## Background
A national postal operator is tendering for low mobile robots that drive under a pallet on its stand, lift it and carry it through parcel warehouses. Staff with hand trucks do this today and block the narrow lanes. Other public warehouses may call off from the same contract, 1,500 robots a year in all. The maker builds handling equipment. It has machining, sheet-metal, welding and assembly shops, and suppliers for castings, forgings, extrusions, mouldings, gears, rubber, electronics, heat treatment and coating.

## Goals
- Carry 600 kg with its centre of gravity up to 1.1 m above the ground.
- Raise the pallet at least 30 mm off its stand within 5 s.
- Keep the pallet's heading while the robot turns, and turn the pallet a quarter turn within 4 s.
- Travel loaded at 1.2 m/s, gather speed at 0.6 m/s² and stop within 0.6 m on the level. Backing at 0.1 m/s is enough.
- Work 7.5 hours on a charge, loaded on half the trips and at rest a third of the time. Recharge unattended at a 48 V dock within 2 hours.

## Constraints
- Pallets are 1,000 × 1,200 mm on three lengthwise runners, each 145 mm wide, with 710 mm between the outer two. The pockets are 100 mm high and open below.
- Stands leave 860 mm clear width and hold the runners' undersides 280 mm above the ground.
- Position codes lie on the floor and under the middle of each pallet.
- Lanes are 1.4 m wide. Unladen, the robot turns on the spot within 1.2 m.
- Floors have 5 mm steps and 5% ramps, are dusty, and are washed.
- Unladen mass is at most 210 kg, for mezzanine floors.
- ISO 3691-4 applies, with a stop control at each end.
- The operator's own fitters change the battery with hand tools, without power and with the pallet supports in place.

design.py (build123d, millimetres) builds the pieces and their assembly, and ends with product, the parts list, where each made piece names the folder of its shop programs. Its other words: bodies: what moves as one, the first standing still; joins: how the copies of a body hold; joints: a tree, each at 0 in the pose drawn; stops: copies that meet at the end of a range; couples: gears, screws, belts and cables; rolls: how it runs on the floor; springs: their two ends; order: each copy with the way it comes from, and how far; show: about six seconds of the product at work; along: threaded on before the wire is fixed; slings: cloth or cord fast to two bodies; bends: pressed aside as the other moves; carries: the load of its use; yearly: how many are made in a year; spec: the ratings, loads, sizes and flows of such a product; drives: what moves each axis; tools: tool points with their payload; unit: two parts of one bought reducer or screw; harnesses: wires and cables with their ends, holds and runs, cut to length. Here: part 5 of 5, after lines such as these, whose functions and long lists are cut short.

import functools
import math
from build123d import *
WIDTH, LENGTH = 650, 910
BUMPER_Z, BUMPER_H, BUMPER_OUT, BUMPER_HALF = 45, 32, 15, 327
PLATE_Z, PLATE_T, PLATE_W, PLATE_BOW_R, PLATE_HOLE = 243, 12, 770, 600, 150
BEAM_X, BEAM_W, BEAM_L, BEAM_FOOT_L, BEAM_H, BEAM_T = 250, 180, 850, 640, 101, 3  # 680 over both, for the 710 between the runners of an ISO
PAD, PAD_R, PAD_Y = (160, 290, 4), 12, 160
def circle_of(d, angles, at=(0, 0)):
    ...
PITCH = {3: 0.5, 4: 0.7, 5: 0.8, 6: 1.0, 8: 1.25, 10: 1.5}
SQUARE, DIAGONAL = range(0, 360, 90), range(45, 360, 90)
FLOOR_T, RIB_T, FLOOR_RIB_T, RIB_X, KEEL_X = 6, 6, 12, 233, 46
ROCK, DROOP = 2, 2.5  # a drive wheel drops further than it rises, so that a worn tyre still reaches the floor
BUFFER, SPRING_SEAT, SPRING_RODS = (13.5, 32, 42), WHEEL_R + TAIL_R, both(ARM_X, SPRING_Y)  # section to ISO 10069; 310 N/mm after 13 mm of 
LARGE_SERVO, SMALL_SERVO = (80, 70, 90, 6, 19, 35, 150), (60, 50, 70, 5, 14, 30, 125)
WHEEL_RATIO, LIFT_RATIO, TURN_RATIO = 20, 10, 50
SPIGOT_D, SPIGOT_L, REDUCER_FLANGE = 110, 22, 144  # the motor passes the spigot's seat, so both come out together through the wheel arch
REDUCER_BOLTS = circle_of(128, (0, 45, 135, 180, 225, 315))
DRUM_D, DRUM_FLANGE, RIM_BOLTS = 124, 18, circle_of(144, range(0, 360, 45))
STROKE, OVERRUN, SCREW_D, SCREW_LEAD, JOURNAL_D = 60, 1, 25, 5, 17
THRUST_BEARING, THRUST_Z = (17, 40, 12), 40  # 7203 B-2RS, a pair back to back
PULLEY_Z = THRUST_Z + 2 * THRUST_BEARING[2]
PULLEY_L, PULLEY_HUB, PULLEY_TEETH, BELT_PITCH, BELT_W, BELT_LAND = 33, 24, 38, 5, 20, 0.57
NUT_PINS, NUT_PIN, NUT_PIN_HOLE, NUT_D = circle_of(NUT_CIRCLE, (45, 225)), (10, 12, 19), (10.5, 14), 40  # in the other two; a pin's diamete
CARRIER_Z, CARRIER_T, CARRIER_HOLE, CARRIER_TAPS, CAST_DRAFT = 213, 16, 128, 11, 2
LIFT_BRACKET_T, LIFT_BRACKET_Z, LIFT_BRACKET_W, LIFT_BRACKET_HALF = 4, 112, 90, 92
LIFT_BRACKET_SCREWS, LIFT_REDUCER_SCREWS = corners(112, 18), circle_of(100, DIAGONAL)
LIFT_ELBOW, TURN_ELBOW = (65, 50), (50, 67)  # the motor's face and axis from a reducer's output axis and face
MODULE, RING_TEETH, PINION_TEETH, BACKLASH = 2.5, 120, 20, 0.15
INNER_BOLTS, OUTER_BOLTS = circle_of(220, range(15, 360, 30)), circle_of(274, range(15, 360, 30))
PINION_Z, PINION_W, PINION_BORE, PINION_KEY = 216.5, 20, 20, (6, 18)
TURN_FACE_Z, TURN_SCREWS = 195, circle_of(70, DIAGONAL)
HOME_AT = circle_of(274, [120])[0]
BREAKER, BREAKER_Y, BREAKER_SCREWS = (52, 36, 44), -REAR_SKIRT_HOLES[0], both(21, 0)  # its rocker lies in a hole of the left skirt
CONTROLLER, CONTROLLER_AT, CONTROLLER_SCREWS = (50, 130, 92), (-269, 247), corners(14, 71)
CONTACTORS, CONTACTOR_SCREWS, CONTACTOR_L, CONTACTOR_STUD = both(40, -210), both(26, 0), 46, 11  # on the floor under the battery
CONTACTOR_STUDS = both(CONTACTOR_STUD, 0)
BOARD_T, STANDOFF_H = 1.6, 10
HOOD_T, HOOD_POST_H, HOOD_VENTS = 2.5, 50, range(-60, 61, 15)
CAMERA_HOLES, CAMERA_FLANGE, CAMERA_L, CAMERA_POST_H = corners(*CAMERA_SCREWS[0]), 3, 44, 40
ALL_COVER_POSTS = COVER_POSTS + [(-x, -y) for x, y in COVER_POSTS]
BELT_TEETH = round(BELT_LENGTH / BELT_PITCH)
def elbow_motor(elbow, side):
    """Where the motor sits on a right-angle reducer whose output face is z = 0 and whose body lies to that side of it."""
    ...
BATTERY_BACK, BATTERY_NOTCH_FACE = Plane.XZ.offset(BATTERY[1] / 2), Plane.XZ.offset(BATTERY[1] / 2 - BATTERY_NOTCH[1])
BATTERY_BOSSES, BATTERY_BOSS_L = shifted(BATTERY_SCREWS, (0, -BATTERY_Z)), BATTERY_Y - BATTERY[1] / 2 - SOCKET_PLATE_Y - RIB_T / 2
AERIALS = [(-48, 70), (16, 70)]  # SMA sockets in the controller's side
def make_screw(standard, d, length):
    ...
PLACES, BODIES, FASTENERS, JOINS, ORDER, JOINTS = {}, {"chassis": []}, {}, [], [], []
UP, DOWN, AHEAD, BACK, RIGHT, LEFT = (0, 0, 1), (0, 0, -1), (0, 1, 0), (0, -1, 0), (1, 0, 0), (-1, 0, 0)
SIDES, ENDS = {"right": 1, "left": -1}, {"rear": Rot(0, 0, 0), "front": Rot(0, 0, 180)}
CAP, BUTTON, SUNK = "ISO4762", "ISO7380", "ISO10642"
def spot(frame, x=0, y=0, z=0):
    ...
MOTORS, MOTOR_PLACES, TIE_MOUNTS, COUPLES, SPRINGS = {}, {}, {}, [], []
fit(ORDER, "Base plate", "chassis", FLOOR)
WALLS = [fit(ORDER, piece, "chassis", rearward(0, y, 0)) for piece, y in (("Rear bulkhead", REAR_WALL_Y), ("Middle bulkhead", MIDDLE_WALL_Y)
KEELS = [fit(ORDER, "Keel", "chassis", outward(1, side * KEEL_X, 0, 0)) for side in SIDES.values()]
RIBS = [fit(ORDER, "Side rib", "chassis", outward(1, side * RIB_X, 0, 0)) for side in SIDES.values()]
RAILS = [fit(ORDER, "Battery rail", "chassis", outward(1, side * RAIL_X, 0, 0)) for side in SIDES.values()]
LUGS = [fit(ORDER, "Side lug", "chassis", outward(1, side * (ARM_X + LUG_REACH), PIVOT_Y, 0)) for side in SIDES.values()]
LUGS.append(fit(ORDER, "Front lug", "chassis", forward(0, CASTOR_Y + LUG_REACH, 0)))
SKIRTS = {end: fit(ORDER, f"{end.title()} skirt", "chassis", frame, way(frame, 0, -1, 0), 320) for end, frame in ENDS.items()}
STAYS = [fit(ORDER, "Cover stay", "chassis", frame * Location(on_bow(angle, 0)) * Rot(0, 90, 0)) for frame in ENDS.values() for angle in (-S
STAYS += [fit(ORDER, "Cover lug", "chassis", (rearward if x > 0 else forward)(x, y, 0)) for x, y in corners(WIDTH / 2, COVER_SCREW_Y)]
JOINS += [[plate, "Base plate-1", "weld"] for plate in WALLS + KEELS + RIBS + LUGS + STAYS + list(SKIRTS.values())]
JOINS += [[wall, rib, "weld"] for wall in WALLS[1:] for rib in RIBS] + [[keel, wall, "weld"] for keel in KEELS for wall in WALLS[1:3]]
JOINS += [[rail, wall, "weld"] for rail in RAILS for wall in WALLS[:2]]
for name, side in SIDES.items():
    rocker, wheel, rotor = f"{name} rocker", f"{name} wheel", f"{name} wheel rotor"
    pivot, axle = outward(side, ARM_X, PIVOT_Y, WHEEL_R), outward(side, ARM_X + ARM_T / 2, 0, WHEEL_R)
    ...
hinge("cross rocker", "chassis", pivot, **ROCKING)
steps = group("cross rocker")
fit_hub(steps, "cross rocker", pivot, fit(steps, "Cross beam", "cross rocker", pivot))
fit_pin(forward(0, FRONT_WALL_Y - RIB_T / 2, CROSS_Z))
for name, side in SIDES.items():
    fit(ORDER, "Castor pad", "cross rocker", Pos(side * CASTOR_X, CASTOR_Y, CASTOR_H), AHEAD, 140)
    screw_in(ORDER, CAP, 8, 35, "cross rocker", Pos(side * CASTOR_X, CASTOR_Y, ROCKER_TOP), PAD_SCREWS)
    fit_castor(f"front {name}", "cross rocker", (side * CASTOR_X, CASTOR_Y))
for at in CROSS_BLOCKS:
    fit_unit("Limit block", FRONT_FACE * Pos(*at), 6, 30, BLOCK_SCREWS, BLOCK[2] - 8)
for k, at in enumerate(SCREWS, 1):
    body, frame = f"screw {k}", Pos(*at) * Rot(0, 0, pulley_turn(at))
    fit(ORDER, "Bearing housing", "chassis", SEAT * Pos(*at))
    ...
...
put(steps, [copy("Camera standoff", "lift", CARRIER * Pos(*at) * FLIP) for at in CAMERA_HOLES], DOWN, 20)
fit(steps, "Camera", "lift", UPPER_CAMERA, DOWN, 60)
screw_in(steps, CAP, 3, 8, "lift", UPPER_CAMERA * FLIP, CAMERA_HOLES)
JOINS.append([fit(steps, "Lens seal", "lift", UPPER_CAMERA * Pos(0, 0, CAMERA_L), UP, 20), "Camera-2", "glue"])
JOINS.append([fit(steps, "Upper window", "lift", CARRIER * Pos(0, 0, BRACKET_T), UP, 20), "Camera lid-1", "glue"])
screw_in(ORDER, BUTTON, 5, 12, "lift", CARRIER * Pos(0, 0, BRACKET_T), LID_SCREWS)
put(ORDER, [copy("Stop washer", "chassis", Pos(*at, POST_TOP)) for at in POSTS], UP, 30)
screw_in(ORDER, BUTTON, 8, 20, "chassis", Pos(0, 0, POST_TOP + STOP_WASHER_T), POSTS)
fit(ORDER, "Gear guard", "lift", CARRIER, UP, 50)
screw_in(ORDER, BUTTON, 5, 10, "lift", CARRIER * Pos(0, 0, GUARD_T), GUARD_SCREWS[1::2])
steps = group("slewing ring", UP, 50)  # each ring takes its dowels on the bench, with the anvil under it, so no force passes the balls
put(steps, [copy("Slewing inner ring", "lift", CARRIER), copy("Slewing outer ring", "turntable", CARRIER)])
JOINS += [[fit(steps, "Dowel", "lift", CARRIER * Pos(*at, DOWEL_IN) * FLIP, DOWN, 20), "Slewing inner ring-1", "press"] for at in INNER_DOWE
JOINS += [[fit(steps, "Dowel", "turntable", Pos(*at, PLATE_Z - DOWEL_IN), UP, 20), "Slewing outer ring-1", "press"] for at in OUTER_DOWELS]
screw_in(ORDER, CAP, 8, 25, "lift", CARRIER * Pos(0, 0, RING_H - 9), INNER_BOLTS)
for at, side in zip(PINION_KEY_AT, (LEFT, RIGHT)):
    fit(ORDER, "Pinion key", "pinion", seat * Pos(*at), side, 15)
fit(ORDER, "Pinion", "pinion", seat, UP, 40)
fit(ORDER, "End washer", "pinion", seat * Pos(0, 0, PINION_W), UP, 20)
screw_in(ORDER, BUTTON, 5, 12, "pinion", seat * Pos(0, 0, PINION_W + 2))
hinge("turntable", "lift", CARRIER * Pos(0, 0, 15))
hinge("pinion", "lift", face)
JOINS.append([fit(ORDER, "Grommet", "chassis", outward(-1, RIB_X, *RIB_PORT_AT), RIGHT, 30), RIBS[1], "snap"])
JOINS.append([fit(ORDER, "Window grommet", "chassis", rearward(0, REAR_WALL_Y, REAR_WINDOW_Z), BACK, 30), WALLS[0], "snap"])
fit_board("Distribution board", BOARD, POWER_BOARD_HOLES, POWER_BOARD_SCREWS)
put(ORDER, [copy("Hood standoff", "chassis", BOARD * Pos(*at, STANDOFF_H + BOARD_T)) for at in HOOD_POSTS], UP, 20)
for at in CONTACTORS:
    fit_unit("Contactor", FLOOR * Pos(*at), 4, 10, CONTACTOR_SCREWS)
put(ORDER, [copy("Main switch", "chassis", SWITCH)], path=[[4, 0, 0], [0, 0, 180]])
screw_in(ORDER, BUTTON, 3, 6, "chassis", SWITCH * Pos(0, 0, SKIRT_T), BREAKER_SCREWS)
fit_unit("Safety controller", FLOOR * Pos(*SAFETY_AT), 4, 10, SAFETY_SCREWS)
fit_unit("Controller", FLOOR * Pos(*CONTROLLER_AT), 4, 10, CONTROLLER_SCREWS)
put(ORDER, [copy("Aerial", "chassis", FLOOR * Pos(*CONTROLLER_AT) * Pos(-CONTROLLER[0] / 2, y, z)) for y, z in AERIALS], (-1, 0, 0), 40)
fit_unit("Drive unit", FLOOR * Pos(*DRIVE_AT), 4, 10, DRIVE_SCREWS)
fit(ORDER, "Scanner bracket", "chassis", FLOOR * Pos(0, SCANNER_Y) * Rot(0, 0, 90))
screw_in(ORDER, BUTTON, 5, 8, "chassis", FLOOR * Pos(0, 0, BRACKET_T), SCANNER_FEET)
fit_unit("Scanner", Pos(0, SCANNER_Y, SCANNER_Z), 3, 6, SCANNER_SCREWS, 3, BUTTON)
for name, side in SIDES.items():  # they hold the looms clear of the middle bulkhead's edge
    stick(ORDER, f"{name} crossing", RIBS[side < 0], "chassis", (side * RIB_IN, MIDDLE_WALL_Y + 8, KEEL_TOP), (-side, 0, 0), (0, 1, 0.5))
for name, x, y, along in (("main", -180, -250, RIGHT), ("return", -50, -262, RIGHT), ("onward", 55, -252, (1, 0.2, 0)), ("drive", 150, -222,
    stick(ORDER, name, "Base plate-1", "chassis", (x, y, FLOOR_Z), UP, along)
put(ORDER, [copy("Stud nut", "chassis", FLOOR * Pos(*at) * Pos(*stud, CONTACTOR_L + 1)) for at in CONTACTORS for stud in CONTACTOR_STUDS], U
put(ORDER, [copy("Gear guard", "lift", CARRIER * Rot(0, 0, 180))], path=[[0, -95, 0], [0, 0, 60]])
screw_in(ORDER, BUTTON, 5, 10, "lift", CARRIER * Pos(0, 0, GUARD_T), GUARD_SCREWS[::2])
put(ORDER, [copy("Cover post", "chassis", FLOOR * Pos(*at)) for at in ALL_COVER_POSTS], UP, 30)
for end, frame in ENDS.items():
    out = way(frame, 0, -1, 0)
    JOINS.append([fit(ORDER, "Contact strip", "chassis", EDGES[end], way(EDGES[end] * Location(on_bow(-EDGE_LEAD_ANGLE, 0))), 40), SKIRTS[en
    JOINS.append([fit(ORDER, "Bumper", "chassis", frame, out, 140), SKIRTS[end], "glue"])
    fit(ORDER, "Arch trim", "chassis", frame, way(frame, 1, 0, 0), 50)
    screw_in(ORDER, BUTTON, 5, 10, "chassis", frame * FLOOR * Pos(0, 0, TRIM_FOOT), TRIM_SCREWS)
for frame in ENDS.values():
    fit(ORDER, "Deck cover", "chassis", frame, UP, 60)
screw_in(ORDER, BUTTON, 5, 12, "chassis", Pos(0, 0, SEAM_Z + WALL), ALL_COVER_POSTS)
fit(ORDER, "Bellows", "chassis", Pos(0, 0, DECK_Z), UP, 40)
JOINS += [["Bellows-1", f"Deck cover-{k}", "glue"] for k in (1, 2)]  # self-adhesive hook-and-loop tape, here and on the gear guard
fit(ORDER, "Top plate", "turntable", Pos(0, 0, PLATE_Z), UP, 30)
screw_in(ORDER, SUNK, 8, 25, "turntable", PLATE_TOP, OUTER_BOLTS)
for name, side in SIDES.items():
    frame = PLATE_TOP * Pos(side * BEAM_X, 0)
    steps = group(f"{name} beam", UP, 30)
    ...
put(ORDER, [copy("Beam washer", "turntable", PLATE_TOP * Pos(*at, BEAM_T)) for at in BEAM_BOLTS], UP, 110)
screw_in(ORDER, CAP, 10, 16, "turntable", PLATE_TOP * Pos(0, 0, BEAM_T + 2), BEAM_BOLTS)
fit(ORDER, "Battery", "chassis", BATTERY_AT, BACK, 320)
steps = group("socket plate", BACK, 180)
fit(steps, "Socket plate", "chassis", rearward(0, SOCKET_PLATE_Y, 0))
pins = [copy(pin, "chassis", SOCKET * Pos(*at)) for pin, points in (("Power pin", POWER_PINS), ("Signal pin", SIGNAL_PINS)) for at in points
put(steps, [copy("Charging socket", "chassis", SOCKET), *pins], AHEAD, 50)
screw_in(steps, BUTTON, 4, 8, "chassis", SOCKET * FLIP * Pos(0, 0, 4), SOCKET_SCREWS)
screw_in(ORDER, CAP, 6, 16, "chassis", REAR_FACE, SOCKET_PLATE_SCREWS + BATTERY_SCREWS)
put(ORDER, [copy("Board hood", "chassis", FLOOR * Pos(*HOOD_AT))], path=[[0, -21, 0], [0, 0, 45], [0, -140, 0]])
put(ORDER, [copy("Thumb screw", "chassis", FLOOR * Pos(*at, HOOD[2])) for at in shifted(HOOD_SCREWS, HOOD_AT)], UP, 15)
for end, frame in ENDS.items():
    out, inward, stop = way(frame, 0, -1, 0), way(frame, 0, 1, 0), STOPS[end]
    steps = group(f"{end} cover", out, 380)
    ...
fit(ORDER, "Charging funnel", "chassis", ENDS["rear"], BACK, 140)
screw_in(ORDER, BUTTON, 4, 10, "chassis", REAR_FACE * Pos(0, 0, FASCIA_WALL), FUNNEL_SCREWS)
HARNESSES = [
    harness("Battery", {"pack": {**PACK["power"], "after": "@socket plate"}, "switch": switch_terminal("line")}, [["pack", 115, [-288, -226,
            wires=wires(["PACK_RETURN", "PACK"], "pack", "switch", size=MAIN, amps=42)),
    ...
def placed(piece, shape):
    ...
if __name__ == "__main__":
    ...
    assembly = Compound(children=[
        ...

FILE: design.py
        *placed("Button screw M4x8", make_screw(BUTTON, 4, 8)),  # Button screw M4x8
        *placed("Button screw M4x10", make_screw(BUTTON, 4, 10)),  # Button screw M4x10
        *placed("Button screw M5x8", make_screw(BUTTON, 5, 8)),  # Button screw M5x8
        *placed("Button screw M5x10", make_screw(BUTTON, 5, 10)),  # Button screw M5x10
        *placed("Button screw M5x12", make_screw(BUTTON, 5, 12)),  # Button screw M5x12
        *placed("Button screw M8x16", make_screw(BUTTON, 8, 16)),  # Button screw M8x16
        *placed("Button screw M8x20", make_screw(BUTTON, 8, 20)),  # Button screw M8x20
    ])


def made(material, finish, *names):
    return {name: {"folder": name.lower().replace(" ", "_"), "material": material, "finish": finish} for name in names}


def bought(what, material, finish, grams, threads=(), **more):
    return {"bought": what, "material": material, "finish": finish, "grams": grams, **({"threads": threads} if threads else {}), **more}


def threads(points, d, z0, z1, frame=Location(), male=False, pitch=None):
    return [{"male": male, "d": d, "pitch": pitch or PITCH[d], "from": spot(frame, x, y, z0), "to": spot(frame, x, y, z1)} for x, y in points]


def motor_threads(size, frame):
    return threads(circle_of(size[2], DIAGONAL), size[3], 0, 11, frame)


AXIS = [(0, 0)]
BLACK, DARK, GREY = "#26272a plastic", "#2e3033 paint", "#55585c paint"
HUB_REDUCER = "planetary hub reducer 20:1, 150 Nm, on angular-contact bearings with lip seal"
LIFT_REDUCER, TURN_REDUCER = "right-angle reducer 10:1, frame 90, 60 Nm", "right-angle planetary reducer 50:1, frame 60, 40 Nm, 80 Nm in an emergency stop, shaft 20 with two keyways"
SERVO_750 = "servo motor 48 V 750 W, frame 80, 2.4 Nm, 3000 rpm, with 24 V spring brake and absolute encoder"
SERVO_400 = "servo motor 48 V 400 W, frame 60, 1.27 Nm, 3000 rpm, with 24 V spring brake and absolute encoder"
CASTOR = "twin-wheel swivel castor 75, polyurethane, 300 kg"
BALL_SCREW = "ball screw and nut 25 x 5, thread 123 long, 16.9 kN, end machined to order"
THRUST = "angular-contact ball bearing 7203 B-2RS for universal pairing, sealed and greased for life, 17 x 40 x 12"
SLEWING = "four-point slewing ring bearing 200 x 305 x 30, sealed, external gear module 2.5, 120 teeth, dowel and index holes to order"
STOP = "emergency stop button 22 mm, 30 mm head, twist release, 2 NC"
PUSH = "panel push button 19 mm, momentary, flush, 5 A"
CHARGING = "docking charge socket 60 V 40 A with leading minus pin, and shrouded CAN and docking pins"
PAYLOAD = 600

PIECES = {
    **made("ABS", "#f2640f plastic", "Side cover"),
    **made("ABS", BLACK, "Deck cover", "Arch trim", "Gear guard"),
    **made("PC-ABS V0", "#34363a plastic", "Rear fascia", "Front fascia"),
    **made("PC-ABS V0", BLACK, "Charging funnel", "Board hood"),
    **made("rubber EPDM", "black rubber", "Bumper", "Grip pad"),
    **made("TPU", "dark grey rubber", "Tyre"),
    **made("structural steel S355", DARK, "Base plate", "Side rib", "Rear bulkhead", "Middle bulkhead", "Floor rib", "Keel", "Front bulkhead", "Side lug", "Front lug"),
    **made("structural steel S355", DARK, "Adapter beam", "Adapter rib"),
    **made("mild steel S235", DARK, "Adapter wall", "Rear skirt", "Front skirt", "Cover stay", "Cover lug", "Battery rail"),
    **made("structural steel S355", GREY, "Rocker arm", "Rocker pad", "Cross beam", "Castor pad"),
    **made("structural steel S355", "zinc steel", "Flange ring", "Stop washer"),
    **made("mild steel S235", "zinc steel", "Keeper plate", "Limit block", "Bearing cap", "Lift bracket", "Draw lug", "Camera bracket", "Scanner bracket", "Sensor bracket", "Panel shelf"),
    **made("mild steel S235", DARK, "Socket plate", "Camera lid"),
    **made("spring steel", "blackened steel", "Traction spring"),
    **made("aluminium 6063-T6", "black anodised aluminium", "Camera well"),
    **made("steel C45", "blackened steel", "Bearing housing", "Idler post", "Idler roller"),
    **made("alloy steel 42CrMo4", "blackened steel", "Pivot hub", "Post foot", "Cover post", "Spring rod"),
    **made("alloy steel 42CrMo4", "bright steel", "Pivot pin", "Guide post"),
    **made("case-hardening steel 16MnCr5", "grey steel", "Pinion"),
    **made("aluminium 6061-T6", DARK, "Top plate", "Wheel rim"),
    **made("ductile iron", GREY, "Lift carrier"),
    **made("FR4", "green", "Distribution board", "Panel board"),
    "Pivot bush": bought("flanged composite bush 25 x 28 x 16.5, flange 35", "steel with bronze and PTFE lining", "tin-plated steel", 19),
    "Guide bush": bought("wrapped composite bush 25 x 28 x 40", "steel with bronze and PTFE lining", "tin-plated steel", 37),
    "Buffer": bought("hollow elastomer spring 32 x 13.5 x 42, section to ISO 10069, cut to length, polyurethane 90 Shore A", "polyurethane rubber", "dark red rubber", 34),
    "Castor plate": bought(CASTOR, "steel", "zinc steel", 450),
    "Castor fork": bought(CASTOR, "steel", "zinc steel", 540),
    "Castor wheels": bought(CASTOR, "polyurethane on steel", "#3a3a38 plastic", 680),
    "Large servo case": bought(SERVO_750, "aluminium", "black paint", 2500),
    "Large servo rotor": bought(SERVO_750, "steel", "bright steel", 700),
    "Small servo case": bought(SERVO_400, "aluminium", "black paint", 1350),
    "Small servo rotor": bought(SERVO_400, "steel", "bright steel", 300),
    "Hub reducer housing": bought(HUB_REDUCER, "steel", "blackened steel", 2450, threads(REDUCER_BOLTS, 8, 0, 12) + motor_threads(LARGE_SERVO, Pos(0, 0, -SPIGOT_L))),
    "Hub reducer drum": bought(HUB_REDUCER, "steel", "blackened steel", 1900, threads(RIM_BOLTS, 8, DRUM_FLANGE + 5, 13)),
    "Hub reducer input": bought(HUB_REDUCER, "steel", "bright steel", 180),
    "Lift reducer housing": bought(LIFT_REDUCER, "aluminium", "aluminium", 2000, threads(LIFT_REDUCER_SCREWS, 6, 0, 14) + motor_threads(LARGE_SERVO, elbow_motor(LIFT_ELBOW, 1))),

    "Lift reducer output": bought(LIFT_REDUCER, "steel", "bright steel", 630, threads(AXIS, 6, PULLEY_Z - LIFT_BRACKET_Z + 0.5, PULLEY_Z - LIFT_BRACKET_Z + 16)),
    "Lift reducer input": bought(LIFT_REDUCER, "steel", "bright steel", 180),
    "Turn reducer housing": bought(TURN_REDUCER, "aluminium", "aluminium", 1300, threads(TURN_SCREWS, 5, 0, -14) + motor_threads(SMALL_SERVO, elbow_motor(TURN_ELBOW, -1))),
    "Turn reducer output": bought(TURN_REDUCER, "steel", "bright steel", 370, threads(AXIS, 5, PINION_Z + PINION_W - TURN_FACE_Z - 0.4, PINION_Z + PINION_W - TURN_FACE_Z - 13.4)),
    "Turn reducer input": bought(TURN_REDUCER, "steel", "bright steel", 120),
    "Ball screw": bought(BALL_SCREW, "bearing steel", "bright steel", 520, threads(AXIS, JOURNAL_D, 33, THRUST_Z + 2, male=True, pitch=1)),
    "Ball nut": bought(BALL_SCREW, "bearing steel", "grey steel", 368),
    "Locating pin": bought("taper-tipped locating pin 10 x 12 with stud M6 x 19 and hexagon socket", "alloy steel", "blackened steel", 9, threads(AXIS, 6, 0, -NUT_PIN[2], male=True)),
    "Lock nut": bought("slotted lock nut KM3, M17x1, self-locking", "steel", "blackened steel", 13, threads(AXIS, JOURNAL_D, 0, -5, pitch=1)),
    "Thrust bearing outer ring": bought(THRUST, "bearing steel", "bright steel", 45),
    "Thrust bearing inner ring": bought(THRUST, "bearing steel", "bright steel", 20),
    "Bearing shim": bought("shim ring 34 x 39 x 0.3, chosen from 0.1 to 0.6 in steps of 0.05", "steel", "bright steel", 0.7),
    "Idler bearing outer ring": {"bought": "BEARING 6001"},
    "Idler bearing inner ring": {"bought": "BEARING 6001"},
    "Pulley": bought("timing pulley 5MGT, 38 teeth, 20 mm belt, bored 17, keyed and recessed to order", "aluminium 6061", "aluminium", 140),
    "Belt": bought(f"timing belt 5MGT, 20 wide, endless, {BELT_TEETH * BELT_PITCH} long, {BELT_TEETH} teeth", "rubber", "black rubber", 110, flexible=True),
    "Key": bought("parallel key DIN6885 A 5 x 5 x 18, steel C45", "steel C45", "bright steel", 3.3),
    "Pinion key": bought("parallel key DIN6885 B 6 x 6 x 18, steel C45", "steel C45", "bright steel", 5.1),
    "End washer": bought("shaft end washer 6.4 x 28 x 2", "steel", "zinc steel", 9),
    "Clamp washer": {"bought": "ISO7089 M6", "finish": "zinc steel"},
    "Hex screw M6x12": {"bought": "ISO4017 M6x12", "finish": "zinc steel"},
    "Idler washer": bought("thick washer DIN 7349, 6.4 x 17 x 3", "steel", "zinc steel", 4.6),
    "Beam washer": {"bought": "ISO7089 M10", "finish": "blackened steel"},
    "Dowel": {"bought": "ISO2338 6x16"},
    "Slewing inner ring": bought(SLEWING, "alloy steel", "grey steel", 3200),
    "Slewing outer ring": bought(SLEWING, "alloy steel", "grey steel", 3800, threads(OUTER_BOLTS, 8, PLATE_Z - CARRIER_Z, PLATE_Z - CARRIER_Z - 16)),
    "Bellows": bought("round bellows 456 x 496, 3 folds, 5 to 90 long, coated fabric, with hook-and-loop cuffs", "fabric", "black fabric", 120, flexible=True),
    "Battery": bought("lithium battery pack 48 V 36 Ah, 50 A and 100 A for 10 s, steel case, with fuse, BMS protection, thermistor and CAN", "steel", "#2b4f8c paint", 13500,
                      threads(BATTERY_BOSSES, 6, BATTERY_BOSS_L, BATTERY_BOSS_L - 12, Location(BATTERY_BACK))),
    "Drive unit": bought("four-axis amplifier 48 V, 3 x 20 A and 10 A, 60 A peak an axis, with two-channel safe torque off, brake outputs fed from outside, wheel speed outputs, inrush limiter, braking resistor and CANopen", "aluminium", "aluminium", 1300),
    "Controller": bought("navigation computer 24 V 15 W with gyro, Wi-Fi and two separate CAN ports, the second proof against 60 V", "aluminium", "grey paint", 700, threads(AERIALS, 6.35, -CONTROLLER[0] / 2, -CONTROLLER[0] / 2 - 7, Location(Plane.YZ), True, 0.706)),
    "Aerial": bought("Wi-Fi aerial, right-angle SMA", "ABS", "black plastic", 12, threads(AXIS, 6.35, 0, -8, Location(Plane.YZ), pitch=0.706)),
    "Safety controller": bought("safety controller 24 V 5 W, PL e, 20 inputs (4 for speed, 2 for 8k2 strips), 8 outputs of 2 A, CANopen", "PC", "yellow plastic", 350),
    "Main switch": bought("two-pole hydraulic-magnetic circuit breaker 50 A 80 V DC, long delay, flush rocker, shrouded terminals", "PA6", "black plastic", 150, threads(BREAKER_SCREWS, 3, 0, -6)),
    "Contactor": bought("DC contactor 100 A with mirror contact, coil 24 V 5 W", "PA6", "black plastic", 190, threads(CONTACTOR_STUDS, 5, CONTACTOR_L, CONTACTOR_L + 10, male=True)),
    "Charging socket": bought(CHARGING, "PA6", "black plastic", 110),
    "Power pin": bought(CHARGING, "copper", "silver", 14),
    "Signal pin": bought(CHARGING, "copper", "gold", 2),
    "Camera": bought("code-reading camera 12 V 3 W with ring lamp", "aluminium", "black paint", 160),
    "Lower window": bought("toughened glass disc 75 x 3", "glass", "clear", 33),
    "Upper window": bought("toughened glass disc 60 x 3", "glass", "clear", 21),
    "Lens seal": bought("self-adhesive black foam ring 16 x 24, 3 thick and pressed to 2", "foam", "black rubber", 0.1),
    "Scanner": bought("safety laser scanner 24 V 4 W with two fields", "PC", "black plastic", 250),
    "Limit sensor": bought("flat inductive sensor 24 V, range 5 mm", "PBT", "yellow plastic", 25),
    "Home sensor": bought("inductive sensor M8x1, 24 V, range 2 mm", "brass", "nickel", 15, threads(AXIS, 8, 0, -30, male=True, pitch=1)),
    "Stud nut": {"bought": "ISO7040 M5"},
    "Sensor nut": {"bought": "ISO4035 M8x1"},
    "Speaker": bought("splash-proof voice speaker with leads, 8 ohm, 3 W", "steel", "zinc steel", 105),
    "Display": bought("4.3 inch serial touch display 5 V 2 W with adhesive gasket", "glass", "#7787d6 plastic", 110),
    "Light strip": bought("RGB LED strip 24 V 2 W in silicone, self-adhesive", "silicone", "white plastic", 8),
    "Contact strip": bought("ribbon contact switch 24 V with 8k2 end resistor, self-adhesive", "PVC", "yellow plastic", 60),
    "Stop body": bought(STOP, "PA6", "black plastic", 14, threads(AXIS, 22, -13, -0.5, male=True, pitch=1.5)),
    "Stop disc": bought("yellow legend disc 45 mm for a stop button", "PC", "yellow plastic", 1.5),
    "Stop head": bought(STOP, "PA6", "red plastic", 9),
    "Stop nut": bought(STOP, "PA6", "grey plastic", 4, threads(AXIS, 22, -8, -2, pitch=1.5)),
    "Stop contacts": bought(STOP, "PA6", "grey plastic", 28),
    "Button body": bought(PUSH, "stainless steel 304", "stainless steel", 21.6, threads(AXIS, 19, 0, -16, male=True, pitch=1)),
    "Button cap": bought(PUSH, "stainless steel 304", "stainless steel", 3.6),
    "Button nut": bought(PUSH, "brass", "nickel", 4.2, threads(AXIS, 19, -2, -5, pitch=1)),
    **{name: bought(f"hexagon standoff M3 x {height}, male-female, 5.5 across flats, brass", "brass", "brass", height / 5, threads(AXIS, 3, 0, -6, male=True) + threads(AXIS, 3, height, height - 7))
       for name, height in (("Standoff", STANDOFF_H), ("Camera standoff", CAMERA_POST_H), ("Hood standoff", HOOD_POST_H))},
    "Thumb screw": bought("knurled thumb screw M3 x 8, with collar, head 12 x 7.5", "steel", "zinc steel", 3.7, threads(AXIS, 3, 0, -8, male=True)),
    "Cover screw": {"bought": f"{BUTTON} M5x12", "finish": "#f2640f paint"},  # its head has the cover's colour
    "Grommet": bought("rubber grommet for a 25 mm hole, 25 x 22, 6 mm panel", "rubber", "black rubber", 2),
    "Window grommet": bought("rubber grommet strip for a 6 mm panel, cut to 390", "rubber", "black rubber", 9),
    "Tie mount": bought("self-adhesive cable tie mount 19 x 19", "PA6", "white plastic", 1),
    **{name: {"bought": f"{standard} M{d}x{length}", "finish": "blackened steel"} for name, (standard, d, length) in FASTENERS.items()},
}
PIECES["Cover post"]["threads"] = PIECES["Spring rod"]["threads"] = threads(AXIS, 6, -FLOOR_T, -1.5, male=True)
PIECES["Base plate"]["threads"] = threads(ALL_COVER_POSTS + SPRING_RODS, 6, 0, -FLOOR_T)
PIECES["Lift carrier"]["threads"] = threads([HOME_AT], 8, 0, 1 - CARRIER_T, pitch=1)
PADS = [f"Grip pad-{k}" for k in range(1, 5)]
CASTORS = [f"{end} {name} castor" for end in ENDS for name in SIDES]

product = {
    "name": "Under-ride pallet-lifting robot",
    "yearly": 1500,
    "pieces": PIECES,
    "bodies": BODIES,
    "joins": JOINS,
    "joints": JOINTS,
    "stops": [
        {"joint": "lift", "at": -OVERRUN, "between": ["Lift carrier-1", "Post foot-1"]},
        {"joint": "lift", "at": STROKE + OVERRUN, "between": ["Lift carrier-1", "Stop washer-1"]},
        *[{"joint": f"{name} rocker", "at": at, "between": [f"Rocker arm-{k + 1}", f"Limit block-{2 * k + n}"]} for k, name in enumerate(SIDES) for n, at in ((1, -DROOP), (2, ROCK))],
        {"joint": "cross rocker", "at": -ROCK, "between": ["Cross beam-1", "Limit block-5"]},
        {"joint": "cross rocker", "at": ROCK, "between": ["Cross beam-1", "Limit block-6"]},
    ],
    "couples": [
        *COUPLES,
        *[{"follows": f"screw {k}", "drive": "lift", "ratio": -360 / SCREW_LEAD, "between": [f"Ball screw-{k}", f"Ball nut-{k}"], "unit": True} for k in (1, 2, 3)],
        {"follows": "drive pulley", "drive": "screw 2", "between": ["Pulley-4", "Pulley-2"], "belt": "Belt-1"},
        *[{"follows": f"idler {k}", "drive": f"screw {n}", "between": [f"Idler roller-{k}", f"Pulley-{n}"], "belt": "Belt-1", "crossed": True} for k, n in ((1, 1), (2, 3))],
        {"follows": "lift rotor", "drive": "drive pulley", "ratio": LIFT_RATIO, "between": ["Lift reducer input-1", "Lift reducer output-1"], "unit": True},
        {"follows": "pinion", "drive": "turntable", "ratio": -RING_TEETH / PINION_TEETH, "between": ["Pinion-1", "Slewing outer ring-1"]},
        {"follows": "turn rotor", "drive": "pinion", "ratio": TURN_RATIO, "between": ["Turn reducer input-1", "Turn reducer output-1"], "unit": True},
    ],
    "springs": SPRINGS,
    "bends": [[f"Buffer-{k}", f"Rocker arm-{k}"] for k in (1, 2)],
    "slings": [["Bellows-1", "chassis", "lift"]],  # 120 mm of folded cloth for a gap of 72
    # Wheels: 2.4 Nm x 20 x 0.92. The lift and the turntable are limited by their drives to what belt and reducer bear
    "drives": [
        *[{"joint": f"{name} wheel", "by": MOTORS[f"{name} wheel rotor"], "rated": 44, "peak": 120, "speed": 860, "brake": True} for name in SIDES],
        {"joint": "lift", "by": MOTORS["lift rotor"], "rated": 10400, "peak": 16000, "speed": 20, "brake": True},
        {"joint": "turntable", "by": MOTORS["turn rotor"], "rated": 150, "peak": 230, "speed": 60, "brake": True},
    ],
    "tools": [{"on": "Top plate-1", "at": [0, 0, PLATE_Z + PLATE_T + BEAM_H + PAD[2]], "payload_kg": PAYLOAD}],
    "rolls": {"along": AHEAD, "wheels": [["right wheel", "Tyre-1"], ["left wheel", "Tyre-2"], *[[name, f"Castor wheels-{k}"] for k, name in enumerate(CASTORS, 1)]]},
    "carries": [{"on": PADS, "newtons": round(PAYLOAD * 9.81)}],
    "harnesses": HARNESSES,
    "order": ORDER,
    "show": [
        {"move": {"roll": 400}, "seconds": 1.1},
        {"move": {"lift": STROKE}, "seconds": 3},
        {"move": {"turntable": 90}, "seconds": 2.6},
        {"move": {"roll": 1000}, "seconds": 2},
    ],
    "spec": {"size": [LENGTH + 2 * BUMPER_OUT, PLATE_W, PLATE_Z + PLATE_T + BEAM_H + PAD[2]], "grams": 165000, "volts": 48, "run_hours": 7.5},
}
